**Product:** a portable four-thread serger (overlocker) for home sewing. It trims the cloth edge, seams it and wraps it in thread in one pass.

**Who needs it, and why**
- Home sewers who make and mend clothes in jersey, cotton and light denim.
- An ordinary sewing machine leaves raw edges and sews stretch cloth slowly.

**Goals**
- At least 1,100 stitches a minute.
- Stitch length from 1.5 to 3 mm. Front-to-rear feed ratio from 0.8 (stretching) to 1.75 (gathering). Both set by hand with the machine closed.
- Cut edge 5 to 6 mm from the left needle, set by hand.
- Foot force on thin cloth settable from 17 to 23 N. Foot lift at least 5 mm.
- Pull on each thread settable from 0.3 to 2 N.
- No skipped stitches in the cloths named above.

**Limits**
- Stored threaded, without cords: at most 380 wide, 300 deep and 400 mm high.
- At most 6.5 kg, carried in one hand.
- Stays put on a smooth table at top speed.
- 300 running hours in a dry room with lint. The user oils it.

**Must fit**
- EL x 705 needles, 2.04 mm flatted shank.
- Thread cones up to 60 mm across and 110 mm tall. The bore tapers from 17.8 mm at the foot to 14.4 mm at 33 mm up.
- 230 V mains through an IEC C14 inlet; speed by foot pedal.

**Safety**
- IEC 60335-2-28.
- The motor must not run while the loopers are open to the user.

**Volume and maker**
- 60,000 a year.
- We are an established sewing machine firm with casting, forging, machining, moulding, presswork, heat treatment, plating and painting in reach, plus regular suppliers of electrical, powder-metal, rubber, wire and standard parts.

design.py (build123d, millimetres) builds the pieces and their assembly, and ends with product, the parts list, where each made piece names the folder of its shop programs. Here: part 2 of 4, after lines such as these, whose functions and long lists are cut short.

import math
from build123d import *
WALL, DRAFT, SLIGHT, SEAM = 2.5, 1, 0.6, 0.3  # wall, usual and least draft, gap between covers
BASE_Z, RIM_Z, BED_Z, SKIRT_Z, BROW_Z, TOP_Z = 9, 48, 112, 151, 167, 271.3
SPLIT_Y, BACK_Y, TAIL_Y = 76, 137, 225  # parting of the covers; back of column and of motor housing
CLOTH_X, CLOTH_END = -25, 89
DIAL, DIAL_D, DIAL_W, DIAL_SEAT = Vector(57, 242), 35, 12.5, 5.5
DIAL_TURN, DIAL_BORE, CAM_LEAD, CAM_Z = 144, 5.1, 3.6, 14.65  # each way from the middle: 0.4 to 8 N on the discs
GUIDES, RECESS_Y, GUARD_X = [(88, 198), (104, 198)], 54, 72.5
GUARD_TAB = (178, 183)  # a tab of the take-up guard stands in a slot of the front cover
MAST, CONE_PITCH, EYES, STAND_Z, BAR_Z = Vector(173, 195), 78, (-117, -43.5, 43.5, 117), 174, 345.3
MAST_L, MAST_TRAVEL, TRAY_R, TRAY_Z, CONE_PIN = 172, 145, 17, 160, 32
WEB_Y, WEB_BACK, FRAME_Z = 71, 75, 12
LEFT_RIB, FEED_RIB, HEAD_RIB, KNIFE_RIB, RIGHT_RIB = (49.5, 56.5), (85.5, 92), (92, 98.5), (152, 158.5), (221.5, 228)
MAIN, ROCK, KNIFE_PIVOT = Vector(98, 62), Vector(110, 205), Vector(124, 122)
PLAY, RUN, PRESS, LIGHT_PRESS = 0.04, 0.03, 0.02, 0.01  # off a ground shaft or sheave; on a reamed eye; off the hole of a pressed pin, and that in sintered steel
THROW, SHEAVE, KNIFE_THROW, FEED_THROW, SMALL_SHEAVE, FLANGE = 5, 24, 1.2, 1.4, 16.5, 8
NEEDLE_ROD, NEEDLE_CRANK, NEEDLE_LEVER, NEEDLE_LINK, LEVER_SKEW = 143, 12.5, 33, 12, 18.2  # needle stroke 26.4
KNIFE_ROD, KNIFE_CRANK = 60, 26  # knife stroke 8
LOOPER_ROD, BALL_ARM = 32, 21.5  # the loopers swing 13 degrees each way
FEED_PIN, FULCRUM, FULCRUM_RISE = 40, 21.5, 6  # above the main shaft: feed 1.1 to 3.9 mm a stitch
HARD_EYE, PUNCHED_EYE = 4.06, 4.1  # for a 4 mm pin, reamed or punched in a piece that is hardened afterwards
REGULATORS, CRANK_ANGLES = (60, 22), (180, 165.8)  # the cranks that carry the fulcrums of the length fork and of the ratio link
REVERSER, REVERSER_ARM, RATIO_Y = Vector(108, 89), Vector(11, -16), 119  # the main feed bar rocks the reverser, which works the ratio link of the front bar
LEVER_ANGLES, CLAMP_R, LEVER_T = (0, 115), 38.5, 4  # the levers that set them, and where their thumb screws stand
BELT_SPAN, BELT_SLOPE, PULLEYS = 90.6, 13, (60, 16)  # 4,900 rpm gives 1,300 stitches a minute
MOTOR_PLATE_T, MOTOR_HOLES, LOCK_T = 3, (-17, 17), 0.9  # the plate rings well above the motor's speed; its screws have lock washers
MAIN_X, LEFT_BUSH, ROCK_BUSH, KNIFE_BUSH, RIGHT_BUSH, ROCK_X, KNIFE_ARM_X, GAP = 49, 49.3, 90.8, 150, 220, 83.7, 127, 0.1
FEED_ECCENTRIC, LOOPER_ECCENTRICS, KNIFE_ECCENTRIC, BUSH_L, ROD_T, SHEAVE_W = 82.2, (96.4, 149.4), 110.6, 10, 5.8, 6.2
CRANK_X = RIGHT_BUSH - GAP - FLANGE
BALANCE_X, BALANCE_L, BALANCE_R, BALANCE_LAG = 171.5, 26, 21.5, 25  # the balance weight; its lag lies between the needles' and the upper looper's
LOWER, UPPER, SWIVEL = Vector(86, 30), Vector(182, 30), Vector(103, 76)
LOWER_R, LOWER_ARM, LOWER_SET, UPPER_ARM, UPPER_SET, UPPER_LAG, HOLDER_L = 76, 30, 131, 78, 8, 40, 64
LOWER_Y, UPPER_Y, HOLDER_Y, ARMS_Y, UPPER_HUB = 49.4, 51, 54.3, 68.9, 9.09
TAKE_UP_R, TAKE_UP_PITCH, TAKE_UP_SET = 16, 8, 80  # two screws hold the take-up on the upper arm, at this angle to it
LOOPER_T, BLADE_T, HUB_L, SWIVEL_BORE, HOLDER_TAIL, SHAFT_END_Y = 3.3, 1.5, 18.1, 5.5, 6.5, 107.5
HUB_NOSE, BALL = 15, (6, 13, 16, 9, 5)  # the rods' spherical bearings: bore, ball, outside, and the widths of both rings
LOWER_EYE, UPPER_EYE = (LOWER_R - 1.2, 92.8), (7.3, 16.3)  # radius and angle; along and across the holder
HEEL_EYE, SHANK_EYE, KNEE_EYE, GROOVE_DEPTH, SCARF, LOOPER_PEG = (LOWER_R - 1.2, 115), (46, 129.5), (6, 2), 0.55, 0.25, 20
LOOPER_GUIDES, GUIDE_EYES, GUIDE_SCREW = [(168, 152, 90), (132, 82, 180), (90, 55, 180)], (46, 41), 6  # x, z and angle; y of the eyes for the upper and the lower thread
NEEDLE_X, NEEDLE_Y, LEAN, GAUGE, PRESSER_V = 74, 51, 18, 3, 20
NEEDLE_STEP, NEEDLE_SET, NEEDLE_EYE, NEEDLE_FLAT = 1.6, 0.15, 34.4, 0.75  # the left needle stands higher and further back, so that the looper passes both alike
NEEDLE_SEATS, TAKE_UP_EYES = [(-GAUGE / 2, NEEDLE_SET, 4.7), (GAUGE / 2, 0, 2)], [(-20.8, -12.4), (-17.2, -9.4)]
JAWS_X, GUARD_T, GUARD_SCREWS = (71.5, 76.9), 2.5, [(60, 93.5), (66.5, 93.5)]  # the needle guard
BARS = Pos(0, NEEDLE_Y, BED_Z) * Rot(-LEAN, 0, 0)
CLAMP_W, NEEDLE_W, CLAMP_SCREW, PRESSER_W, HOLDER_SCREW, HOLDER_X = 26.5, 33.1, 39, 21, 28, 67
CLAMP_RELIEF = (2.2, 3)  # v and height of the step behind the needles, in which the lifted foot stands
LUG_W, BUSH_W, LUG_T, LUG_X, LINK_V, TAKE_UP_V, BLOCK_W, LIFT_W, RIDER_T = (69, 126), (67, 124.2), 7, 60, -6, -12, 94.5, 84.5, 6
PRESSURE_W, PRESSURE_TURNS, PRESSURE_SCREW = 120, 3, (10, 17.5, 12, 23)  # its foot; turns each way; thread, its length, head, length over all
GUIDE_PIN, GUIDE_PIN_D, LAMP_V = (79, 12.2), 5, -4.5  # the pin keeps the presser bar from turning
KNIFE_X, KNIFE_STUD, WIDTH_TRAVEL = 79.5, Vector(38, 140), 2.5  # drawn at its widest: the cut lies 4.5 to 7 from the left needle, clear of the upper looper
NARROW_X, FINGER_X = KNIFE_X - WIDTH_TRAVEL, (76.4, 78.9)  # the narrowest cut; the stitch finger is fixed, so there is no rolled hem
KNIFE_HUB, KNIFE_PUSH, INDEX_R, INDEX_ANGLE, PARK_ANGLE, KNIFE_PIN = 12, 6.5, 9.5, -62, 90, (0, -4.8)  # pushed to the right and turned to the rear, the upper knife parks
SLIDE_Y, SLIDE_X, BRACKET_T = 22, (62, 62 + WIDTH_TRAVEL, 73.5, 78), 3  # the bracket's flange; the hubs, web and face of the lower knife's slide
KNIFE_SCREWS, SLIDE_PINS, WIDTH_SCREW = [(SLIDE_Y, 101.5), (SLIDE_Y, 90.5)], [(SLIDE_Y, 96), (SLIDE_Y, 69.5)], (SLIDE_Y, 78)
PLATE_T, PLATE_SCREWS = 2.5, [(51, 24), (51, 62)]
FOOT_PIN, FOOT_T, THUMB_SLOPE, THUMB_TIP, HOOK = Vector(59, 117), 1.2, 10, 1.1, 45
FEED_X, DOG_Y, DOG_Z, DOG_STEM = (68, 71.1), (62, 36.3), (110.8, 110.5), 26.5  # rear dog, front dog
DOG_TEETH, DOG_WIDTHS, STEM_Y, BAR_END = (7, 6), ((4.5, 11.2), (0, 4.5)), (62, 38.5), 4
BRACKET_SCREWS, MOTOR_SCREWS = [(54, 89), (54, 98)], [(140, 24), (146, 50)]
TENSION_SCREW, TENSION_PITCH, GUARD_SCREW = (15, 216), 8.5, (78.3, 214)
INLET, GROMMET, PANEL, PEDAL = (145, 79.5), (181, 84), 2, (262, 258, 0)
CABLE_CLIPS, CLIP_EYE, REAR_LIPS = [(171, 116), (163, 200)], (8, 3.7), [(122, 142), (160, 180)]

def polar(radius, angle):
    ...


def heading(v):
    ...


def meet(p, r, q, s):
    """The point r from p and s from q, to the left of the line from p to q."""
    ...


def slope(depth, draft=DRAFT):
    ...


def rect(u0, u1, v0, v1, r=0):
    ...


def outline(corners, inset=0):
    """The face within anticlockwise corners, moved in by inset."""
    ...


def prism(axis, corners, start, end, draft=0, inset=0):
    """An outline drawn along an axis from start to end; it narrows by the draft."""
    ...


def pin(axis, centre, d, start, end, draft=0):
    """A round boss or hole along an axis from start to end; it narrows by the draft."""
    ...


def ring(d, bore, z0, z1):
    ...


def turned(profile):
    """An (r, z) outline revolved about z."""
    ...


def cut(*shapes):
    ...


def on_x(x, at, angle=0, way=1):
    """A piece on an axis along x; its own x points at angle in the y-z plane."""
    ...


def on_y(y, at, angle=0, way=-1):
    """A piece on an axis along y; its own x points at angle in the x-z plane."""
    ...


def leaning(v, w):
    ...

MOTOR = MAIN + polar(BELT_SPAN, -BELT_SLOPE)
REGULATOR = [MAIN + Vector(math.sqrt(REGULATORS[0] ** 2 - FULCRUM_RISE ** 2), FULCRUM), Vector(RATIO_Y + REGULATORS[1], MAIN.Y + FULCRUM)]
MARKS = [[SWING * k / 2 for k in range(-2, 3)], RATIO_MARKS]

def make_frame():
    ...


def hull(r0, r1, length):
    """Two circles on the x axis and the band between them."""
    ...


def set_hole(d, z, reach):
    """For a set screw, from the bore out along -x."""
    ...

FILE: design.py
def lever(length, bore, eye, hole, thick, screw, skew=0):
    """A lever along x with a set screw at its heel, which may be turned to meet the flat of its shaft."""
    with BuildPart() as part:
        extrude(hull(bore / 2 + 4.5, eye / 2, length), thick, dir=(0, 0, 1))
        cut(pin("z", (0, 0), bore, 0, thick), pin("z", (length, 0), hole, 0, thick), Rot(0, 0, skew) * set_hole(screw, thick / 2, 30))
    return part.part


def make_needle_crank():
    return lever(NEEDLE_CRANK, 8, 10, 4, 8, 4)


def make_needle_lever():
    return lever(NEEDLE_LEVER, 8, 10, 4 - LIGHT_PRESS, 7, 4, LEVER_SKEW)


def make_lower_looper_arm():
    return lever(LOWER_ARM, 8, 10, 3, 7, 4, LOWER_SET - 180) - pin("z", (LOOPER_PEG, 0), 3.05, 0, 7)


def make_upper_looper_arm():
    with BuildPart() as arm:
        with BuildSketch():
            Circle(9)
            add(hull(6, 3.5, UPPER_ARM))
            with Locations((UPPER_ARM, 0)):
                Circle(7)
        extrude(amount=JOURNALS[0])
        add(pin("z", (0, 0), 18, 0, UPPER_HUB))
        cut(*[pin("z", (x, 0), d, 0, UPPER_HUB) for x, d in ((0, 8), (TAKE_UP_R, 3), (TAKE_UP_R + TAKE_UP_PITCH, 3), (UPPER_ARM, 8))], Rot(0, 0, -UPPER_SET) * set_hole(4, 4.5, 30))
    return arm.part


def make_length_crank():
    return lever(REGULATORS[0], 6, 8, 3 - LIGHT_PRESS, 6, 3)


def make_differential_crank():
    return lever(REGULATORS[1], 6, 8, 3 - LIGHT_PRESS, 6, 3)


def make_reverser():
    """Rocks on a pin in the frame: its slot takes a pin of the main feed bar, and its lower arm works the ratio link."""
    rise = MAIN.Y + FEED_PIN - REVERSER.Y
    with BuildPart() as part:
        with BuildSketch():
            add([hull(4.5, 4.5, rise + 1).rotate(Axis.Z, 90), hull(4.5, 4, REVERSER_ARM.length).rotate(Axis.Z, heading(REVERSER_ARM))])
            add(outline(rect(-2.03, 2.03, rise - 3.8, rise + 3.5, 2)), mode=Mode.SUBTRACT)
        extrude(amount=3)
        add(pin("z", (0, 0), 8, 3, 11.6))
        cut(pin("z", (0, 0), HARD_EYE, 0, 12), pin("z", REVERSER_ARM, 3 - LIGHT_PRESS, 0, 3))
    return part.part


def feed_lever(marks):
    """A thumb screw clamps it to the belt cover through a slot, whose ends are its stops."""
    arc = lambda less: Edge.make_three_point_arc(*[polar(CLAMP_R, -a) for a in (marks[-1] - less, 0, marks[0] + less)])
    with BuildPart() as part:
        with BuildSketch():
            add([hull(7.5, 4.5, CLAMP_R - 2), Pos(CLAMP_R, 0) * hull(4, 1, 8.5)])
            SlotArc(arc(0), 12)
            SlotArc(arc(math.degrees(0.4 / CLAMP_R)), 4.8, mode=Mode.SUBTRACT)
        extrude(amount=LEVER_T)
        add(pin("z", (0, 0), 15, 0, 7))
        cut(pin("z", (0, 0), 6, 0, 7), set_hole(3, 3.5, 30))
    return part.part


def make_length_lever():
    return feed_lever(MARKS[0])


def make_differential_lever():
    return feed_lever(MARKS[1])


def make_needle_link():
    with BuildPart() as link:
        with BuildSketch():
            add(hull(4.2, 4.2, NEEDLE_LINK))
            with Locations((0, 0), (NEEDLE_LINK, 0)):
                Circle((4 + RUN) / 2, mode=Mode.SUBTRACT)
        extrude(amount=3.9)
    return link.part


def make_knife_arm():
    """The knife's stud slides and turns in its hub. The index pin finds a through hole at work, and a shallow one when parked."""
    crank, stud = Vector(-KNIFE_CRANK, 0), KNIFE_STUD - KNIFE_PIVOT
    angles = (INDEX_ANGLE, INDEX_ANGLE + PARK_ANGLE)
    with BuildPart() as arm:
        with BuildSketch():
            add(hull(8.5, 6, KNIFE_CRANK).rotate(Axis.Z, 180))
            add(Pos(crank) * hull(6, 7, (stud - crank).length).rotate(Axis.Z, heading(stud - crank)))
            add([Pos(stud) * hull(6.8, 4, INDEX_R).rotate(Axis.Z, angle) for angle in angles])
        extrude(amount=8)
        add(pin("z", stud, 13, 0, -KNIFE_HUB))
        cut(*[pin("z", p, d, -KNIFE_HUB, 8) for p, d in (((0, 0), 8), (stud, 8), (crank, 4))], pin("y", (0, 4), 4, 0, 12))
        cut(*[pin("z", stud + polar(INDEX_R, angle), 3.1, floor, 8) for angle, floor in zip(angles, (0, 5.5))])
    return arm.part


def make_knife_knob():
    """One wing carries the index pin; a screw through its heel holds it on the stud. It stands off the arm, so that the blade follows the lower knife to the narrowest cut."""
    with BuildPart() as knob:
        with BuildSketch():
            Circle(7.5)
            add([hull(6.5, 3.8, INDEX_R).rotate(Axis.Z, angle) for angle in (INDEX_ANGLE, -INDEX_ANGLE)])
            add(outline(rect(-8, 0, -4, 4, 0.8)))
        extrude(amount=8)
        cut(pin("z", (0, 0), 8, 0, 8), pin("z", polar(INDEX_R, INDEX_ANGLE), 3 - LIGHT_PRESS, 0, 8), set_hole(3.1, 4, 9))
    return knob.part


def make_knife_slide():
    """Carries the lower knife on two pins, in a reamed eye and a slot; a spring holds it against the head of the width screw."""
    _, hubs, web, face = SLIDE_X
    with BuildPart() as slide:
        add(prism("z", rect(SLIDE_Y - 3.9, SLIDE_Y + 3.9, SLIDE_PINS[1][1] - 4.5, KNIFE_SCREWS[0][1] + 3.5, 2), web, face))
        add([prism("z", rect(y - 3.9, y + 3.9, z - 3.9, z + 3.9, 2.5), hubs, web) for y, z in SLIDE_PINS])
        cut(*[pin("z", p, d, hubs, face) for d, places in ((4 + RUN, SLIDE_PINS[:1]), (3, KNIFE_SCREWS), (4.3, [WIDTH_SCREW])) for p in places])
        cut(Pos(*SLIDE_PINS[1]) * prism("z", rect(-2.05, 2.05, -2.4, 2.4, 1.8), hubs, face))
    return slide.part


def make_needle_block():
    """On the needle bar: the link's pin to the right, the take-up to the left."""
    with BuildPart() as block:
        add(prism("z", [(-5, -15.5, 1), (1.5, -15.5, 1), (1.5, -10, 1), (5.5, -10, 1), (5.5, 7.5, 2), (-5, 7.5, 2)], -4, 4))
        cut(pin("z", (0, 0), 6, -4, 4), pin("x", (LINK_V, 0), 4 - LIGHT_PRESS, -6, 6), pin("x", (TAKE_UP_V, 0), 3, -6, 6), pin("y", (0, 0), 3, 0, 9))
    return block.part


def presser_rider(left):
    """On the presser bar, with an ear on the guide pin."""
    with BuildPart() as block:
        add(prism("z", [*left, (0.9, -7, 1), (0.9, -11.9, 2), (9.1, -11.9, 2), (9.1, 7.5, 3)], 0, RIDER_T))
        cut(pin("z", (0, 0), 6, 0, RIDER_T), pin("z", (GUIDE_PIN[0] - NEEDLE_X, GUIDE_PIN[1] - PRESSER_V), GUIDE_PIN_D + 0.1, 0, RIDER_T))
    return block.part


def make_presser_block():
    return presser_rider([(-7, 7.5, 3), (-7, -7, 3)]) - pin("y", (0, 3), 3, 0, 9)


def make_lifting_slide():
    """Lies on the lifter and raises the presser block, which is free to rise over the cloth."""
    return presser_rider([(-21, 7.5, 2), (-21, -14, 2), (-8, -14, 2), (-8, -7, 2)])


NEEDLE_SEAT = [(-1.03, NEEDLE_FLAT), (-1.03, -1.03, 1), (1.03, -1.03, 1), (1.03, NEEDLE_FLAT)]  # for the flatted 2.04 mm shank of an EL x 705 needle


def make_needle_clamp():
    """The needles go in flat to the rear only, and stand against the stepped end of the bar."""
    with BuildPart() as clamp:
        add([prism("z", rect(-7.5, 7.5, -4.7, 4.7, 1), 0, 16.5), pin("z", (0, 0), 10.6, 16.5, 18.5) & prism("z", rect(-7.5, 7.5, -4.7, 4.7), 16.5, 18.5)])
        cut(pin("z", (0, 0), 6, NEEDLE_W - CLAMP_W, 19), pin("x", (0, CLAMP_SCREW - CLAMP_W), 3.2, 0, -8))
        cut(prism("z", rect(-8, 8, CLAMP_RELIEF[0], 5), 0, CLAMP_RELIEF[1]))
        for x, y, z in NEEDLE_SEATS:
            cut(Pos(x, y) * prism("z", NEEDLE_SEAT, 0, 8), Pos(x, 0, z) * Rot(-90, 0, 0) * turned([(0, -5), (1.25, -5), (1.25, 0), (1, 0), (0, 0.6)]))
    return clamp.part

def make_foot_holder():
    """In the y-z plane, about the foot's pin. The thumb screw seats on its lug and shuts the shallow hook, and the foot is free to rock."""
    corner = lambda v, w, r=0: (*tuple(leaning(v, w) - FOOT_PIN)[:2], r)
    thumb = Rot(0, 0, THUMB_SLOPE)
    side = [(-2.5, 1.3), (-4.2, 0.5, 0.6), (-4.2, -1.8, 0.6), (5, -1.8), (7, -3.3), (16, -3.3, 1), corner(28, 15, 2), corner(26.5, 34, 2), corner(12, 34), corner(12, 13), (-1, 3.3, 1.5)]
    with BuildPart() as holder:
        add([prism("z", side, 0, 5), thumb * prism("z", rect(18, THUMB_TIP + 25, -3.2, 3.2), 0, 5), prism("z", [corner(12, 13), corner(16.9, 13), corner(16.9, 34), corner(12, 34)], 5, 10.8)])
        add(prism("z", side, -0.8, 10.8) & prism("z", rect(-5, 5, -5, 5), -1, 11))  # the hook fills the room between the foot's ears
        cut(Rot(0, 0, -HOOK) * prism("z", rect(-1.1, 6, -1.05, 1.05, 1), -1, 11))
        cut(pin("z", corner(PRESSER_V, HOLDER_SCREW)[:2], 3.2, 0, 5), thumb * pin("x", (0, 2.5), 3, 0, 12), thumb * pin("x", (0, 2.5), 3.2, 12, 30))
    return holder.part


def feed_dog(k):
    """About the middle of its teeth. The slot sets its height, and the rib lies against the end of the feed bar."""
    half, stem, (left, right) = DOG_TEETH[k] * 0.75, STEM_Y[k] - DOG_Y[k], DOG_WIDTHS[k]
    teeth = [p for n in range(DOG_TEETH[k]) for p in ((half - 1.5 * n, 0), (half - 0.3 - 1.5 * n, 0), (half - 1.2 - 1.5 * n, -0.7))]
    front, heel = stem - BAR_END - 1.6, -DOG_STEM - 6
    with BuildPart() as dog:
        add([prism("z", [(-half, -4), (half, -4), *teeth, (-half, -0.7)], left, right), prism("z", rect(-half, half, -6.3, -4), 0, right)])
        add([prism("z", [(front, heel, 0.5), (stem + 3.8, heel, 2), (stem + 3.8, -10, 2), (half, -6.3), (max(front, -half), -6.3), (front, -10)], 0, 3), prism("z", rect(front, stem - BAR_END, heel + 1, heel + 11), 3, 5.5)])
        cut(prism("z", rect(stem - 1.6, stem + 1.6, -DOG_STEM - 2.2, -DOG_STEM + 2.2, 1.5), 0, 3))
    return dog.part


def make_feed_dog():
    """Runs behind both needles, so that it also draws the chain off the finger."""
    return feed_dog(0)


def make_differential_dog():
    return feed_dog(1)


# Shafts and turned pieces
def shaft(d, length, sides):
    """Ground bar with flats, listed by the angle that they face. A flat is its distance from the axis, and where it starts and ends."""
    with BuildPart() as part:
        add(pin("z", (0, 0), d - PLAY, 0, length))
        for angle, flats in sides.items():
            cut(*[Rot(0, 0, angle) * prism("z", rect(height, d, -d, d), start, end) for height, start, end in flats])
    return part.part


def timing_flat(x):
    """Under the set screw of a hub that starts at x: it fixes its phase and its place."""
    return MAIN_SEAT, x - MAIN_X + 0.4, x - MAIN_X + FLANGE - 0.4


MAIN_L, ROCK_L, KNIFE_L, LOOPER_L, NEEDLE_BAR_L, PRESSER_L, REGULATOR_L = 232, 147, 104, 55, 112, 107, (202.5, 182.5)
SEAT, MAIN_SEAT, HOLDER_SEAT, HOLDER_END = 3.2, 4.2, 0.5, HOLDER_L + 10.5  # the set screws that carry torque bear on flats
MAIN_FLATS = {0: [*map(timing_flat, (FEED_ECCENTRIC - FLANGE, KNIFE_ECCENTRIC, BALANCE_X + (BALANCE_L - FLANGE) / 2, CRANK_X)), (4, MAIN_L - 18, MAIN_L)],
              180: [*map(timing_flat, (LOOPER_ECCENTRICS[0], RIGHT_RIB[1] + 2.1))], -UPPER_LAG: [timing_flat(LOOPER_ECCENTRICS[1])]}
PRESSER_FLATS, NEEDLE_BAR_FLATS, HOLDER_FLATS = {0: [(2, 0, 14)]}, {0: [(0, 0, NEEDLE_STEP)]}, {0: [(HOLDER_SEAT, HOLDER_L + 1.8, HOLDER_END)]}
ROCK_FLATS, KNIFE_FLATS = {0: [(SEAT, 0, 6), (SEAT, 128.5, 135.9)]}, {0: [(SEAT, 0, 7)]}
LOOPER_FLATS = {180: [(SEAT, 0, 14), (SEAT, 39.4, 46.8)], 0: [(SEAT, 48, LOOPER_L)]}
REGULATOR_FLATS = [{0: [(2, length - 8, length)], round(crank - lever, 1): [(2, 0, 5.5)]} for length, crank, lever in zip(REGULATOR_L, CRANK_ANGLES, LEVER_ANGLES)]


def make_main_shaft():
    return shaft(10, MAIN_L, MAIN_FLATS) - pin("z", (0, 0), 4, MAIN_L - 10, MAIN_L)


def make_needle_shaft():
    return shaft(8, ROCK_L, ROCK_FLATS)


def make_knife_shaft():
    return shaft(8, KNIFE_L, KNIFE_FLATS)


def make_looper_shaft():
    return shaft(8, LOOPER_L, LOOPER_FLATS)


def make_length_shaft():
    return shaft(6, REGULATOR_L[0], REGULATOR_FLATS[0])


def make_differential_shaft():
    return shaft(6, REGULATOR_L[1], REGULATOR_FLATS[1])


def make_needle_bar():
    return shaft(6, NEEDLE_BAR_L, NEEDLE_BAR_FLATS) - pin("x", (0, CLAMP_SCREW - NEEDLE_W), 3, -4, 4)


def make_presser_bar():
    return shaft(6, PRESSER_L, PRESSER_FLATS) - pin("x", (0, HOLDER_SCREW - PRESSER_W), 3, -4, 4)


def make_looper_holder():
    return shaft(6, HOLDER_END, HOLDER_FLATS) - pin("x", (0, HOLDER_L + HOLDER_TAIL), 3, -4, 4)


SWIVEL_D, SWIVEL_HEAD, GROOVE_D, GROOVE_W, JOURNALS = 12, 14, 7, 0.95, (8, 16)  # the lengths of the eyes that the swivels turn in
WAVE_H, SHIM_T, END_PLAY = 0.6, 0.5, 0.25  # the guide swivel's wave washer and the shim that backs it; the play of the swivel on the arm
GRIPS = (JOURNALS[0] + END_PLAY, JOURNALS[1] + WAVE_H + SHIM_T)  # from each swivel's shoulder to its clip
STUD_L, STUD_COLLAR, STUD_BODY = 62.5 + WIDTH_TRAVEL, (14, 4), (9.5, KNIFE_ARM_X - KNIFE_HUB - KNIFE_PUSH - KNIFE_X - 1.5)
TENSION_STUD, STUD_HOLE, STUD_RIVET = [(4.5, 1.5), (4.5, 2.5), (2.5, 2.5), (2.5, 26), (0, 26)], 5.1, (7, 1)  # shoulder and shank; the bracket's hole; the riveted head


def swivel(grip, stock):
    """Its shoulder and a clip hold it in its eye."""
    with BuildPart() as part:
        add([pin("z", (0, 0), SWIVEL_D, 0, SWIVEL_HEAD), pin("z", (0, 0), 8 - PLAY, 0, -grip - GROOVE_W - 1.5)])
        cut(ring(9, GROOVE_D, -grip - GROOVE_W, -grip), pin("x", (0, SWIVEL_BORE), 6 - 2 * stock, -7, 7))
    return part.part


def make_swivel(stock=0):
    """Carries the upper looper's holder on its arm."""
    return swivel(GRIPS[0], stock) - pin("z", (0, 0), 4, SWIVEL_BORE, SWIVEL_HEAD)


def make_guide_swivel(stock=0):
    """Guides that holder in the frame. A wave washer draws its shoulder against the bush, so that the upper looper keeps behind the lower."""
    return swivel(GRIPS[1], stock)


def make_knife_stud():
    """A pin in its collar keeps the knife from turning; the step of its body ends the push."""
    with BuildPart() as stud:
        add([pin("z", (0, 0), d, 0, length) for d, length in (STUD_COLLAR, STUD_BODY, (8 - PLAY, STUD_L))])
        cut(pin("z", (0, 0), 4, 0, 9), pin("z", KNIFE_PIN, 2, 0, 3), pin("x", (0, STUD_L - 4), 3, -5, 5))
    return stud.part


def tension_stud(tail):
    return turned([*tail, *TENSION_STUD]) - pin("x", (0, CAM_PIN + 3), 2, -3, 3)


def make_tension_stud():
    """Its shoulder stands on the bracket and backs the discs; its tail is riveted over behind."""
    (head, high), r = STUD_RIVET, STUD_HOLE / 2
    return tension_stud([(0, -high), (head / 2, -high), (head / 2, 0), (r, 0), (r, TENSION_STUD[0][1])])


def make_pressure_screw():
    """M10 x 1. It guides the top of the presser bar and bears on its spring."""
    d, length, head, top = PRESSURE_SCREW
    with BuildPart() as screw:
        add([pin("z", (0, 0), d, 0, length), pin("z", (0, 0), head, length, top)])
        cut(pin("z", (0, 0), 6, 0, length + 0.5), prism("z", rect(-head, head, -0.6, 0.6), top - 2, top))
    return screw.part


# Loopers
def looper_hollows():
    """On the lower looper's front: the thread's groove from the heel eye to the eye, and the seat of its screw."""
    (r, end), (_, start) = HEEL_EYE, LOWER_EYE
    groove = Face(Edge.make_three_point_arc(*[polar(r, a) for a in (start, (start + end) / 2, end)]).offset_2d(0.5))
    return [plate(groove, -GROOVE_DEPTH), Pos(polar(LOWER_ARM, LOWER_SET)) * turned([(0, -1.76), (1.6, -1.76), (3.36, 0), (0, 0)])]


def make_lower_looper():
    """About its shaft. The blade is an arc whose point runs just behind the needles. The thread goes back through the shank,
    forward through the heel, along the groove and back through the eye. A peg and a countersunk screw fix it on its arm."""
    at = lambda r, a, *radius: (*tuple(polar(r, a))[:2], *radius)
    blade = [at(LOWER_R, 89.6), at(LOWER_R + 0.9, 99, 70), at(LOWER_R + 0.9, 116, 3), at(LOWER_R - 4, 120), at(LOWER_R - 2.5, 111, 20), at(LOWER_R - 2.2, 102, 70), at(LOWER_R - 2.5, 92.3, 4), at(LOWER_R - 0.5, 89.6)]
    shank = [at(LOWER_R + 0.4, 116.5), at(LOWER_R + 0.4, 120, 2), (-32.5, 36, 10), at(LOWER_ARM, LOWER_SET + 10.5, 6), at(LOOPER_PEG - 3, LOWER_SET + 12, 2.5),
             at(LOOPER_PEG - 3, LOWER_SET - 12, 2.5), at(LOWER_ARM + 1, LOWER_SET - 10, 3), (-26, 38.5, 6)]
    with BuildPart() as looper:
        add([prism("z", blade, 0, -BLADE_T), prism("z", shank, 0, -LOOPER_T), pin("z", polar(LOOPER_PEG, LOWER_SET), 3, 0, -LOOPER_T - 2.5)])
        cut(*[pin("z", polar(*p), d, 0, -4) for p, d in (((LOWER_ARM, LOWER_SET), 3.2), (LOWER_EYE, 1), (HEEL_EYE, 1), (SHANK_EYE, 2))], *looper_hollows())
        cut(prism("y", [(-25, -BLADE_T), (0.7, -BLADE_T), (0.7, -0.45), (-2, SCARF - BLADE_T), (-22, SCARF - BLADE_T)], 68, 90))  # the point, and the relief in which the upper looper crosses
    return looper.part


def make_needle_guard():
    """In the y-z plane. Its jaws stand behind and before the needles' points, just under the lower looper, and open toward the left needle."""
    at = lambda v, w, *radius: (*tuple(leaning(v, w))[:2], *radius)
    (tip, root), z = JAWS_X, GUARD_SCREWS[0][1]
    jaws = [at(-1.9, -15.5), at(1.9, -15.5), at(1.9, -12.4), at(1.3, -10.1), at(-1.9, -10.1)]
    arm = [jaws[0], (47, z - 3.5, 2), (WEB_Y - 1, z - 3.5, 2), (WEB_Y - 1, z + 3.5, 2), (51, z + 3.5, 2), *jaws[2:]]
    slot = [at(-0.62, -16), at(0.42, -16), at(0.42, -10.9), at(0.85, -9.8), at(-1.3, -9.8), at(-0.62, -11.3)]
    with BuildPart() as guard:
        add(prism("z", jaws, root, tip, 0.5) - prism("z", slot, root, tip, -math.degrees(math.atan(NEEDLE_SET / GAUGE))))
        add(prism("z", arm, root, root + GUARD_T))
        cut(*[pin("z", p, 3, root, root + GUARD_T) for p in GUARD_SCREWS])
    return guard.part


def make_upper_looper():
    """About its screw, with x along the holder. Its square heel stands on the holder's shoulder; the thread goes back through its knee and forward through its eye."""
    blade = [(2, -3), (7, -1.5, 4), (9, 7, 12), (8.6, 16.6, 5), (8.15, 19.5), (7.65, 19.5), (6, 16.3, 5), (6, 8, 6), (2, 3)]
    with BuildPart() as looper:
        add([prism("z", blade, 0, -BLADE_T), prism("z", [(-4.65, -4.5, 1), (4.5, -4.5, 4), (4.5, 4.5, 4), (-4.65, 4.5, 1)], 0, UPPER_Y - HOLDER_Y + HOLDER_SEAT)])
        cut(turned([(0, -4), (1.6, -4), (1.6, -1.76), (3.36, 0), (0, 0)]), *[pin("z", p, 1, 0, -2) for p in (UPPER_EYE, KNEE_EYE)])
        cut(prism("x", [(17.1, -BLADE_T), (19.7, -BLADE_T), (19.7, -0.45)], 0, 20))  # the point
    return looper.part


# Pressings. A sheet is its thickness, its bend radius, its flat face, and flanges (from, to, angle, face) that start left of an edge.
def pierced(corners, *holes):
    return (outline(corners) - [Face(Wire.make_circle(d / 2)).moved(Pos(u, v)) for u, v, d in holes]).face()


def folded(t, r, base, flanges):
    with BuildPart() as part:
        extrude(base, t, dir=(0, 0, 1))
        for p, q, angle, face in flanges:
            edge = Pos(*p) * Rot(0, 0, heading(Vector(*q) - Vector(*p)))
            axis = Axis((0, 0, t + r if angle > 0 else -r), (math.copysign(1, angle), 0, 0))
            add(edge * Solid.revolve(Plane.XZ * outline(rect(0, math.dist(p, q), 0, t)), abs(angle), axis))
            add(edge * Solid.extrude(face, (0, 0, t)).rotate(axis, abs(angle)))
    return part.part


def plate(face, t):
    return Solid.extrude(face, (0, 0, t))


def feed_bar(k):
    """About the main shaft: a slot on the eccentric lifts it, the tail slides on a shaft, and a pin in its tower pushes it."""
    dog, tail, z = Vector(STEM_Y[k], DOG_Z[k] - DOG_STEM) - MAIN, REGULATORS[0], FULCRUM
    pins, reach = ((0, REVERSER.X - MAIN.X), (RATIO_Y - MAIN.X,))[k], (12.5, 16)[k]
    corners = [(dog.X - BAR_END, 18, 1.5), (-reach - 4.5, 18, 3), (-reach - 4.5, -13, 8), (reach + 4.5, -13, 8), (reach + 4.5, 15, 4), (tail - 14, z - 7.5, 2), (tail + 7, z - 7.5, 2), (tail + 7, z - 3.03), (tail - 9.5, z - 3.03, 3),
               (tail - 9.5, z + 3.03, 3), (tail + 7, z + 3.03), (tail + 7, z + 7.5, 2), (pins[-1] + 10, z + 7.5, 4), (pins[-1] + 5, FEED_PIN + 5, 4), (pins[0] - 4.5, FEED_PIN + 5, 4), (pins[0] - 4.5, 27, 4), (dog.X - BAR_END, 27, 1.5)]
    face = pierced(corners, *[(u, FEED_PIN, 4 - PRESS) for u in pins], (dog.X, dog.Y, 3))
    return plate((face - outline(rect(-reach, reach, -SMALL_SHEAVE / 2, SMALL_SHEAVE / 2, 8.1))).face(), 3)


def make_main_feed_bar():
    return feed_bar(0)


def make_differential_feed_bar():
    return feed_bar(1)


def make_feed_fork():
    """Hangs from the feed bar's pin, rocks on the fulcrum pin in its slot and straddles the eccentric."""
    jaw, end = SMALL_SHEAVE / 2, FEED_PIN + 6
    corners = [(-5, -5, 4), (22, -5, 6), (33, -jaw - 3.5, 6), (end, -jaw - 3.5, 1), (end, -jaw), (FEED_PIN - jaw - 0.4, -jaw, 8.1), (FEED_PIN - jaw - 0.4, jaw, 8.1), (end, jaw), (end, jaw + 3.5, 1), (33, jaw + 3.5, 6), (22, 5, 6), (-5, 5, 4)]
    return plate((pierced(corners, (0, 0, PUNCHED_EYE)) - outline(rect(8.8, 28.4, -1.53, 1.53, 1.5))).face(), 2)


def make_ratio_link():
    """Hangs from the front bar's pin. Its slot takes the fulcrum that sets the ratio and, below that, the reverser's pin."""
    return plate((pierced(rect(-5, 37.5, -4.6, 4.6, 4.5), (0, 0, PUNCHED_EYE)) - outline(rect(7.2, 34.2, -1.53, 1.53, 1.5))).face(), 2)


def make_needle_plate():
    """Slots for both dogs and the needles, the tapered stitch finger, and the notch for the knives."""
    notch, (left, right) = NARROW_X - 1.6, FINGER_X
    corners = [(38, 18, 1.5), (CLOTH_END - 0.3, 18, 1.5), (CLOTH_END - 0.3, 29), (notch, 29), (notch, 45.9), (right, 45.9), (right, 52), (right - 0.4, 59, 0.9), (left, 59, 0.9), (left, 48.3, 1), (70.5, 48.3, 1), (70.5, 52), (69, 53.2), (69, 73.2, 1), (38, 73.2, 1.5)]
    with BuildPart() as part:
        add(plate((outline(corners) - outline(rect(67.6, 73, 25.2, 45.9, 0.6))).face(), -PLATE_T))
        with Locations(*PLATE_SCREWS):
            CounterSinkHole(1.7, 3.36, counter_sink_angle=90)
    return part.part


def plate_bracket_sheet():
    bend, front, side = 2 * BRACKET_T, SLIDE_Y - 4.3, SLIDE_Y + 4.3
    right, back, top = SLIDE_X[0] - bend, WEB_Y - bend, BED_Z - PLATE_T - bend
    base = pierced([(43, front, 2), (right, front), (right, 36, 2.5), (60, 40, 2.5), (60, back), (43, back)], *[(x, y, 3) for x, y in PLATE_SCREWS])
    rear = pierced(rect(0, 17, 0, 19.5), *[(x - 43, top - z, 3.4) for x, z in BRACKET_SCREWS])
    seat = pierced(rect(0, side - front, 0, top - SLIDE_PINS[1][1] + 5), *[(side - y, top - z, d) for d, places in ((4 - PRESS, SLIDE_PINS), (4, [WIDTH_SCREW])) for y, z in places])
    return BRACKET_T, BRACKET_T, base, [((43, back), (60, back), -90, rear), ((right, side), (right, front), -90, seat)]


def make_plate_bracket():
    return folded(*plate_bracket_sheet())


def knife(corners, holes, edge, angle):
    """A blade 1.5 thick whose face z = 0 shears; the bevel rises to the left of its edge."""
    along, run = Vector(*edge[1]) - Vector(*edge[0]), 1.5 / math.tan(math.radians(angle))
    with BuildPart() as blade:
        add(plate(pierced(corners, *holes), 1.5))
        cut(Pos(*edge[0]) * Rot(0, 0, heading(along)) * prism("x", [(0, 0), (run, 1.5), (0, 1.5)], 0, along.length))
    return blade.part


UPPER_BLADE = [(-6.5, -27), (1.5, -29), (1.5, -25.5, 0.7), (3.2, -25.5, 0.7), (3.2, -37, 1), (5.4, -37, 1), (6.8, -20, 20), (5, 5.5, 4.5), (-5, 5.5, 4.5), (-7.5, -22, 10)]
UPPER_EDGE, LOWER_EDGE, BEVEL = [(-8.5, -26.5), (2.3, -29.2)], [(28.5, -10.5), (45, -10.5)], 55
LOWER_BLADE = [(17.8, -5, 2), (29.5, -5, 2), (29.5, -10.5), (44, -10.5), (44, 6, 2), (27, 16, 2), (17.8, 16, 2)]


def make_upper_knife():
    return knife(UPPER_BLADE, [(0, 0, 4.3), (*KNIFE_PIN, 2.1)], UPPER_EDGE, BEVEL)


def make_lower_knife():
    """Its slots let it be set level with the plate, also after grinding."""
    return knife(LOWER_BLADE, [], LOWER_EDGE, BEVEL) - [Pos(y, KNIFE_SCREWS[0][1] - z) * prism("z", rect(-1.6, 1.6, -2.4, 2.4, 1.5), 0, 2) for y, z in KNIFE_SCREWS]


def presser_foot_sheet():
    """The notch for the needles is open to the right, for the upper looper. Unhooked, its right ear passes under the lifted holder."""
    edge = NARROW_X - 0.8  # beside the upper knife
    sole = outline([(67.2, 34), (edge, 34), (edge, 48.8), (70.6, 48.8, 1.5), (70.6, 54, 1.5), (76.8, 54, 1), (76.8, 68), (67.2, 68)])
    toe = (outline([(0, 0), (edge - 67.2, 0), (12.7, 13, 2), (0, 13, 2)]) - outline(rect(2.2, 8.2, 4, 8.2, 2))).face()
    high = FOOT_PIN.Y - BED_Z - 2 * FOOT_T
    left = pierced([(0, 0), (31, 0), (31, high + 2.4, 2), (19, high + 2.4, 4), (12, 1.2, 6), (0, 1.2)], (FOOT_PIN.X - 37, high, 2))
    right = pierced([(0, 0), (7, 0), (7, high + 2.2, 2), (0, high + 2.2, 2)], (3.5, high, 2))
    return FOOT_T, FOOT_T, sole, [((67.2, 37), (67.2, 68), 90, left), ((76.8, FOOT_PIN.X + 3.5), (76.8, FOOT_PIN.X - 3.5), 90, right), ((edge, 34), (67.2, 34), 42, toe)]


def make_presser_foot():
    return folded(*presser_foot_sheet())


def tension_bracket_sheet():
    """The flat face is the foot on the frame; the flange carries the stud."""
    rise, reach = DIAL.Y - TENSION_SCREW[1], WEB_Y - DIAL.X - 3
    flange = pierced([(0, 0), (12, 0), (12, 3, 2), (rise + 12, reach - 5, 3), (rise + 12, reach + 6, 4), (rise, reach + 6, 4), (17, 9, 3), (0, 6, 2)], (rise + 6, reach, STUD_HOLE))
    x, low = TENSION_SCREW[0], -TENSION_PITCH - 5
    foot = pierced([(0, -6), (x - 5, -6, 2), (x - 5, low, 3), (x + 5, low, 3), (x + 5, 6, 3), (0, 6)], (x, 0, 3.4), (x, -TENSION_PITCH, 3.4))
    return 1.5, 1.5, foot, [((0, -6), (0, 6), 90, flange)]


def make_tension_bracket():
    return folded(*tension_bracket_sheet())


LEAF_T, LEAF_R, LEAF_SLOPE = 0.3, 1.2, 20
LEAF_NOSE = DIAL - Vector(0, DIAL_D / 2 - 0.9 + LEAF_T + LEAF_R)  # the centre of its nose, which is drawn 0.4 into a flute

def detent_sheet():
    """A leaf under each dial, on the bracket's screw; its nose clicks into the flutes."""
    run = WEB_Y - 1.5 - LEAF_T - LEAF_R - DIAL.X
    arm, screw = run / math.cos(math.radians(LEAF_SLOPE)), LEAF_NOSE.Y - slope(run, LEAF_SLOPE) - TENSION_SCREW[1]
    foot = pierced([(0, 0), (8, 0), (8, screw + 4, 2), (0, screw + 4, 2)], (4, screw, 3.2))
    return LEAF_T, LEAF_R, outline(rect(0, arm, -4, 4)), [((arm, 4), (arm, -4), LEAF_SLOPE - 90, foot), ((0, -4), (0, 4), -50, outline(rect(0, 8, 0, 2)))]


def make_detent():
    return folded(*detent_sheet())


DISC = [(2.65, 0), (10.5, 0, 2), (13, 0.9)]  # the face on the thread, from the bore to the flared rim
DISC_T = 0.5


def make_tension_disc():
    (bore, _), (knee, _, r), (rim, rise) = DISC
    return turned([*DISC, (rim, rise + DISC_T + 0.02), (knee - 0.07, DISC_T, r - DISC_T), (bore, DISC_T)])


def take_up_guard_sheet():
    """The flat face stands in the y-z plane; both flanges turn to the right. The tab keeps it from turning on its screw."""
    back, top, (low, high) = RECESS_Y - 1.6, GUARD_SCREW[1] + 5, GUARD_TAB
    tab = [(back, low, 0.5), (RECESS_Y + WALL, low, 1), (RECESS_Y + WALL, high, 1), (back, high, 0.5)]
    side = outline([(35, 173), (38, 170, 2), (48, 170, 2), (back, 176), *tab, (back, top - 10), (back, top), (44.5, top), (44.5, top - 6), (48, top - 8, 1), (48, 208.5, 1), (44.5, 207)])
    front = math.dist((35, 173), (44.5, 207))
    return 0.8, 0.8, side, [((back, top), (back, top - 10), 90, pierced(rect(0, 10, 0, 7.2), (5, GUARD_SCREW[0] - GUARD_X - 1.6, 3.2))),
                            ((35, 173), (44.5, 207), 90, outline([(0, 0), (front, 0), (front, 4.5, 1), (0, 4.5, 1)]))]


def make_take_up_guard():
    return folded(*take_up_guard_sheet())


def make_take_up():
    return plate(pierced([(4, 3.6, 3), (-8, 3.6, 3), (-24, -11, 2), (-21, -18, 2), (-14, -12, 4), (-5, -3.6, 3), (4, -3.6, 3)], (0, 0, 3.2), *[(*p, 2) for p in TAKE_UP_EYES]), 1)


TAKE_UP_SCREWS = [Vector(), polar(TAKE_UP_PITCH, TAKE_UP_SET)]


def make_looper_take_up():
    corners = [(-5, -4.5, 4), (40, -3.5, 3), (40, 3.5, 3), (6, 4.3, 2), (6, 12.5, 4), (-3.5, 12.5, 4)]
    return plate(pierced(corners, *[(p.X, p.Y, 3.4) for p in TAKE_UP_SCREWS], (30, 0, 2.5), (36, 0, 2.5)), 1)


def looper_guide_sheet():
    """Stands forward from the frame, with an eye for each looper thread."""
    face = pierced([(0, 0), (8, 0), (8, 31.5, 3), (0, 31.5, 3)], *[(4, WEB_Y - 2 - y, 2.5) for y in GUIDE_EYES])
    return 1, 1, pierced([(0, -4), (GUIDE_SCREW + 4, -4, 3), (GUIDE_SCREW + 4, 4, 3), (0, 4)], (GUIDE_SCREW, 0, 3.2)), [((0, -4), (0, 4), 90, face)]


def make_looper_guide():
    return folded(*looper_guide_sheet())


def clamp_guide_sheet():
    """Lies on the left of the needle clamp, and leads both threads in under its front. Its bend lies ahead of the lifted foot's ear."""
    tongue = pierced([(0, 0), (3.4, 0), (3.4, 1.2), (5, 1.2, 1), (5, 12, 1), (0.8, 12, 1), (0.8, 3.6), (0, 3.6, 0.5)], (2.9, 5.2, 1.4), (2.9, 8.4, 1.4))
    return 0.8, 0.8, pierced([(-4, 0), (-0.6, 0), (4, 4.5), (4, 16.5, 3), (-4, 16.5, 3)], (0, CLAMP_SCREW - CLAMP_W, 3.2)), [((-0.6, 0), (-4, 0), 90, tongue)]


def make_clamp_guide():
    return folded(*clamp_guide_sheet())


def make_motor_plate():
    y, z = MOTOR.X, MOTOR.Y
    face = pierced([(130, 16, 4), (y + 22, 16, 8), (y + 22, z + 24, 8), (136, z + 24, 6)], (y, z, 14), *[(y, z + u, 4.4) for u in MOTOR_HOLES])
    return plate((face - [outline(rect(u - 4, u + 4, v - 2.2, v + 2.2, 2.1)) for u, v in MOTOR_SCREWS]).face(), MOTOR_PLATE_T)  # slots set the belt's tension


# Bent wire: (feed, bend angle, radius) in one plane, anticlockwise positive
CROSSBAR = [(5, -100, 4), (247, -100, 4), (5, 0, 0)]
EYE = [(3.3, 123.5, 3.5), (0, 123.5, 3.5), (14.3, -123.5, 6), (0, -123.5, 6), (7, 0, 0)]
THREAD_GUIDE = [(7.5, -90, 1.8), (10, 180, 1.6), (8, 0, 0)]
HINGE_ROD_L = 121.5


def wire(d, moves):
    p, angle, edges = Vector(), 0, []
    for feed, bend, r in moves:
        if feed:
            edges.append(Edge.make_line(p, p := p + polar(feed, angle)))
        if bend:
            side = math.copysign(90, bend)
            centre = p + polar(r, angle + side)
            edges.append(Edge.make_three_point_arc(p, centre + polar(r, angle - side + bend / 2), p := centre + polar(r, angle - side + bend)))
            angle += bend
    return Solid.sweep(Face(Wire.make_circle(d / 2, Plane.YZ)), Wire(edges))


def make_crossbar():
    return wire(2, CROSSBAR)


def crossbar_place():
    (tip, angle, r), (span, _, _), _ = CROSSBAR
    return on_y(MAST.Y, Vector(MAST.X - span / 2, BAR_Z - r) + polar(r, 90 - angle) - polar(tip, -angle), -angle)


def make_thread_eye():
    return wire(1.6, EYE)


def make_thread_guide():
    return wire(1.2, THREAD_GUIDE)


def make_hinge_rod():
    return pin("z", (0, 0), 3, 0, HINGE_ROD_L) + pin("z", (0, 0), 5, 0, 1.5)


# Coil springs: wire, outside, active coils, free length and fitted length. The foot presses with 15 to 27 N.
PRESSER_SPRING, TENSION_SPRING, KNIFE_SPRING = (1, 9.4, 9, 34.5, PRESSURE_W - LIFT_W - 2 * RIDER_T), (0.8, 8.4, 3.5, 10.9, 9.3), (1, 12, 10, 46.5, 30)
WIDTH_SPRING, DOOR_SPRING = (0.9, 6.6, 5, 14, SLIDE_X[2] - SLIDE_X[0]), (0.5, 4.8, 18, 34, 27.6)
DIAL_X = DISC_T + TENSION_SPRING[4] - DIAL_SEAT  # from the thread's slot
CAM_PIN = DIAL_X + CAM_Z + 1.01


def spring(wire_d, outer, coils, free, fitted):
    return ring(outer, outer - 2 * wire_d, 0, fitted)


def make_presser_spring():
    return spring(*PRESSER_SPRING)


def make_tension_spring():
    return spring(*TENSION_SPRING)


def make_knife_spring():
    return spring(*KNIFE_SPRING)


def make_width_spring():
    return spring(*WIDTH_SPRING)


def make_door_spring():
    return spring(*DOOR_SPRING)


# Bought parts
def pan_screw(d, length):
    head, high = {2.9: (5.5, 2.4), 3: (5.6, 2.4), 3.5: (6.6, 2.9), 4: (8, 3.1)}[d]
    with BuildPart() as screw:
        add(turned([(0, -length), (d / 2, -length), (d / 2, 0), (head / 2, 0), (head / 2, high, high / 2), (0, high)]))
        with PolarLocations(0, 2, angular_range=180):
            add(prism("z", rect(-d / 2, d / 2, -0.35, 0.35), 1, high), mode=Mode.SUBTRACT)
    return screw.part


def countersunk_screw(length):
    return turned([(0, -length), (1.5, -length), (1.5, -1.86), (3.36, 0), (1, 0), (1, -1.2), (0, -1.2)])


def set_screw(d, length):
    return turned([(0, -length), (d / 2 - 0.4, -length), (d / 2, 0.4 - length), (d / 2, 0), (d / 4, 0), (d / 4, -1.2), (0, -1.2)])


def shoulder_screw():
    return turned([(0, -8), (2, -8), (2, 0), (2.5, 0), (2.5, 6), (4.5, 6), (4.5, 10), (1.3, 10), (1.3, 8), (0, 8)])


def dowel(d, length):
    return pin("z", (0, 0), d, 0, length)


def wave_washer():
    """8 x 14 x 0.15, at its working height."""
    rise = (WAVE_H - 0.15) / 2
    rim = lambda r: Edge.make_spline([polar(r, a) + (0, 0, rise + rise * math.cos(math.radians(3 * a))) for a in range(0, 360, 10)], periodic=True)
    return plate(Face.make_surface_from_curves(rim(4.1), rim(7)), 0.15)


def needle():
    with BuildPart() as part:
        add(turned([(0, -38.5), (0.45, -35), (0.45, -15), (1.02, -11.5), (1.02, 0), (0, 0)]))
        cut(prism("y", rect(-0.18, 0.18, -NEEDLE_EYE - 0.5, -NEEDLE_EYE + 0.5), -1, 1), prism("z", rect(-2, 2, NEEDLE_FLAT, 2), -15, 0))
    return part.part


def bearing_ball():
    bore, ball, _, width, _ = BALL
    return Sphere(ball / 2 - 0.01) & ring(ball + 1, bore + RUN, -width / 2, width / 2)


def bearing_ring():
    _, ball, outside, _, width = BALL
    return pin("z", (0, 0), outside, -width / 2, width / 2) - Sphere(ball / 2)


def cable_clip():
    u, z = CLIP_EYE
    return prism("z", rect(-4, u, -4, 4), 0, 2.4) + pin("y", CLIP_EYE, 2 * z - 0.4, -4, 4) - pin("y", CLIP_EYE, 5, -4, 4) - pin("z", (0, 0), 3.3, 0, 3)


def pitch_radius(teeth):
    return 3 * teeth / (2 * math.pi)


def pulley(teeth, bore, hub, flange, screw):
    r = pitch_radius(teeth) - 0.38
    return turned([(bore / 2, 0), (hub / 2, 0), (hub / 2, 7.5), (flange / 2, 7.5), (flange / 2, 8.7), (r, 8.7), (r, 19), (flange / 2, 19), (flange / 2, 20.2), (bore / 2, 20.2)]) - set_hole(screw, 4, hub)


def belt():
    large, small = (pitch_radius(teeth) for teeth in PULLEYS)
    return plate((hull(large + 0.8, small + 0.8, BELT_SPAN) - hull(large - 0.38, small - 0.38, BELT_SPAN)).face(), 9)


def motor_body():
    with BuildPart() as body:
        add(turned([(2.55, -6), (16, -6), (16, -70), (0, -70), (0, -80), (24, -80, 6), (24, 0, 2), (2.55, 0)]))
        cut(*[pin("z", (u, 0), 4, -5.9, 0) for u in MOTOR_HOLES])
        add([prism("z", rect(u - 2, u + 2, 23, 29), -62, -61) for u in (-5, 5)])  # terminals, turned away from the inlet
    return body.part


def motor_rotor():
    return pin("z", (0, 0), 5 - PLAY, -69.9, 22.5) + pin("z", (0, 0), 30, -60, -6.1)


def inlet():
    with BuildPart() as part:
        add([prism("z", rect(-15.5, 15.5, -25.75, 25.75, 2), 0, 3), prism("z", rect(-13.55, 13.55, -23.55, 23.55, 2), 0, -24)])
        cut(prism("z", [(-12.3, -21.8), (12.3, -21.8), (12.3, -10.2), (7.3, -5.2), (-7.3, -5.2), (-12.3, -10.2)], 3, -13.5), prism("z", rect(-9.6, 9.6, 7.5, 20.5), 3, -6))
        add([prism("z", rect(u - 1, u + 1, v - 2, v + 2), -14, 1.5) for u, v in INLET_TABS[:3]] + [prism("z", rect(u - 0.4, u + 0.4, v - 2.4, v + 2.4), -24, -32) for u, v in INLET_TABS])
        add([prism("y", [(way * 13.2, -PANEL - 0.1), (way * 14.7, -PANEL - 0.1), (way * 13.2, -PANEL - 7)], -4, 4) for way in (-1, 1)])  # snaps
    return part.part


INLET_TABS = [(-7, -15.5), (7, -15.5), (0, -11.5), (-4, 10.5), (4, 10.5), (-4, 17.5), (4, 17.5)]  # live, neutral, earth; the switch's two in and two out


def rocker():
    return prism("y", [(-8.8, 3.2), (-8.2, -3), (8.2, -3), (8.8, 3.2), (0, 1.8)], -6.3, 6.3)


def lamp():
    with BuildPart() as part:
        add([prism("z", rect(-5, 5, -4.5, 4.5, 1), 0, 15), pin("y", (0, 5), 7, -4, -6.5)])
        cut(pin("z", (0, 0), 3.2, 0, 15))
    return part.part


def thumb_screw():
    return turned([(0, 0), (1.5, 0), (1.5, 25), (3.2, 25), (3.2, 26.5), (2.6, 26.5), (2.6, 27.3), (3.2, 27.3), (3.2, 31, 2), (0, 31)])


def clamp_screw():
    return turned([(0, -12), (2, -12), (2, 0), (4, 0), (4, 6), (8, 6), (8, 9.5, 0.5), (0, 9.5)])


def width_screw():
    return turned([(0, -30), (2, -30), (2, 0), (5, 0), (5, 8, 0.5), (0, 8)])


def lock_nut():
    return prism("z", [tuple(polar(4.04, 60 * k))[:2] for k in range(6)], 0, 3.2) + pin("z", (0, 0), 6.2, 3.2, 5) - pin("z", (0, 0), 4, 0, 5)


def mast_tube():
    return turned([(1.5, 0), (4, 0), (4, MAST_L), (3.55, MAST_L), (3.55, 7), (1.5, 7)])


def door_switch():
    with BuildPart() as part:
        add(turned([(0, -22), (5.9, -22), (5.9, 0), (8, 0), (8, 1.5), (3.6, 1.5), (3.6, -14), (0, -14)]))
        add([prism("y", [(way * 5.5, -4.1), (way * 6.6, -4.1), (way * 5.5, -11)], -1.5, 1.5) for way in (-1, 1)])  # snaps
        add([prism("z", rect(u - 0.25, u + 0.25, -2.4, 2.4), -22, -29) for u in (-3.5, 3.5)])
    return part.part


def ring_terminal():
    return plate(pierced(rect(-4, 8, -4, 4, 3.9), (0, 0, 4.3)), 0.75) + pin("x", (0, 1.65), 4.3, 7, 17)


def pedal_base():
    return prism("x", rect(0, 110, 0, 12, 3), -36, 36) + prism("x", rect(2, 16, 12, 26, 5), -36, -31) + prism("x", rect(2, 16, 12, 26, 5), 31, 36) + pin("x", (9, 19), 5, -32, 32)


def pedal_top():
    return prism("x", [(3, 13, 5), (106, 30, 2), (104, 38, 3), (2, 26, 5)], -30.7, 30.7) - pin("x", (9, 19), 5.2, -32, 32)


def grommet():
    tail = turned([(2.5, -8.4), (4.1, -8.4), (5.5, -PANEL - 0.1), (4.9, -PANEL - 0.1), (4.9, 0), (2.5, 0)])
    return (tail & prism("z", rect(-7, 7, -4.4, 4.4), -9, 0)) + ring(13, 5, 0, 5.6)


def cone_core():
    return turned([(8.9, 0), (14.5, 0), (11, 109.5, 1.5), (7.2, 109.5), (7.2, CONE_PIN + 1)])


def cone_winding():
    return turned([(14.3, 7), (20, 7, 2), (19.5, 102, 2), (11.25, 102)])


if __name__ == "__main__":
    AT = {}  # where each copy stands

    def copies(name, piece, *places):
        AT.update({f"{name}-{k + 1}": place for k, place in enumerate(places)})
        return [place * piece for place in places]

    def heel(host, bore, length, z, turn=0, flat=None):
        """A set screw in the hub of a copy, its tip on the shaft or on its flat."""
        return AT[host] * Rot(0, 0, turn) * Pos(-(flat or (bore - PLAY) / 2) - length, 0, z) * Rot(0, -90, 0)

    def pointing(origin, way, x_dir=None):
        return Plane(origin, x_dir=x_dir, z_dir=way).location

    def level(p, q):
        """Where the line from p through q reaches the height of the feed bars' pins."""
        return p + (q - p) * ((MAIN.Y + FEED_PIN - p.Y) / (q.Y - p.Y))

    def upright(v, y):
        return Vector(v.X, y, v.Y)

    # The needles are half way up. Each sheave's centre, then the pins that follow from it.
    needle_sheave, feed_sheave, knife_sheave, lower_sheave, upper_sheave = (MAIN + polar(*p) for p in ((THROW, 0), (FEED_THROW, 0), (KNIFE_THROW, 0), (THROW, 180), (THROW, -UPPER_LAG)))
    crank_pin, block_pin = meet(needle_sheave, NEEDLE_ROD, ROCK, NEEDLE_CRANK), leaning(LINK_V, BLOCK_W)
    lever_pin = meet(block_pin, NEEDLE_LINK, ROCK, NEEDLE_LEVER)
    knife_pin = meet(knife_sheave, KNIFE_ROD, KNIFE_PIVOT, KNIFE_CRANK)
    knife_tilt = heading(KNIFE_PIVOT - knife_pin)
    knife_stud = KNIFE_PIVOT + (KNIFE_STUD - KNIFE_PIVOT).rotate(Axis.Z, knife_tilt)
    lower_eye, upper_eye = (Vector(MAIN.X, s.Y - math.sqrt(LOOPER_ROD ** 2 - (s.X - MAIN.X) ** 2)) for s in (lower_sheave, upper_sheave))
    lower_tilt = math.degrees(math.atan((lower_eye.Y - LOWER.Y) / BALL_ARM))
    upper_tilt = 180 - math.degrees(math.atan((upper_eye.Y - UPPER.Y) / BALL_ARM))
    balls = [Vector(LOWER.X + BALL_ARM, MAIN.X, lower_eye.Y), Vector(UPPER.X - BALL_ARM, MAIN.X, upper_eye.Y)]
    wrist = UPPER + polar(UPPER_ARM, upper_tilt - UPPER_SET)
    holder = heading(SWIVEL - wrist)
    fulcrums = [centre + polar(*crank) for centre, *crank in zip(REGULATOR, REGULATORS, CRANK_ANGLES)]
    feed_pin = level(feed_sheave, fulcrums[0])
    feed = feed_pin - MAIN - Vector(0, FEED_PIN)
    rocking_pin = Vector(REVERSER.X, feed_pin.Y) + feed
    reverser = heading(rocking_pin - REVERSER) - 90
    reverser_pin = REVERSER + REVERSER_ARM.rotate(Axis.Z, reverser)
    ratio_pin = level(reverser_pin, fulcrums[1])
    feeds = [feed, Vector(ratio_pin.X - RATIO_Y, 0)]
    dogs = [Vector(y, z) + shift for y, z, shift in zip(DOG_Y, DOG_Z, feeds)]
    link_x, guide_x, fork_x = ROCK_X - 4, NEEDLE_X - 8.3, (FEED_X[0] - 2 - GAP, FEED_X[1] + 6 + 2 * GAP)
    right, needle_bar, presser_bar = RIGHT_RIB[1], BARS * Pos(NEEDLE_X, 0, 0), BARS * Pos(NEEDLE_X, PRESSER_V, 0)
    eye_end = Vector(MAST.X, BAR_Z - 2.8) + polar(3.5, -33.5) - polar(3.3, 56.5)
    here, from_below, pedal, socket = Location(), Rot(180, 0, 0), Pos(PEDAL), on_y(TAIL_Y, Vector(*INLET), 90, 1)
    m3 = {length: pan_screw(3, length) for length in (5, 6, 8, 10, 20)}
    m4, tapping = {length: pan_screw(4, length) for length in (8, 10)}, {length: pan_screw(2.9, length) for length in (6.5, 9.5, 13)}

    assembly = Compound(children=[
        *copies("Frame", make_frame(), here),  # Frame
        *copies("Main bush", ring(14, 10, 0, BUSH_L), on_x(LEFT_BUSH + BUSH_L, MAIN, 0, -1), on_x(RIGHT_BUSH, MAIN)),  # Main bush
        *copies("Rock bush", ring(12, 8, 0, BUSH_L), *[place for x, p in ((ROCK_BUSH, ROCK), (KNIFE_BUSH, KNIFE_PIVOT)) for place in (on_x(x + BUSH_L, p, 0, -1), on_x(RIGHT_BUSH, p))]),  # Rock bush
        *copies("Looper bush", ring(12, 8, 0, 2 * BUSH_L), *[on_y(ARMS_Y + RUN + 2 * BUSH_L, p) for p in (LOWER, UPPER)]),  # Looper bush

        *copies("Swivel bush", ring(12, 8, 0, JOURNALS[1]), on_y(HOLDER_Y + SWIVEL_BORE + JOURNALS[1] + 0.01, SWIVEL)),  # Swivel bush
        *copies("Bar bush", ring(10, 6, 0, BUSH_L), *[needle_bar * Pos(0, 0, w) for w in BUSH_W], presser_bar * Pos(0, 0, BUSH_W[0])),  # Bar bush
        *copies("Main shaft", make_main_shaft(), on_x(MAIN_X, MAIN)),  # Main shaft
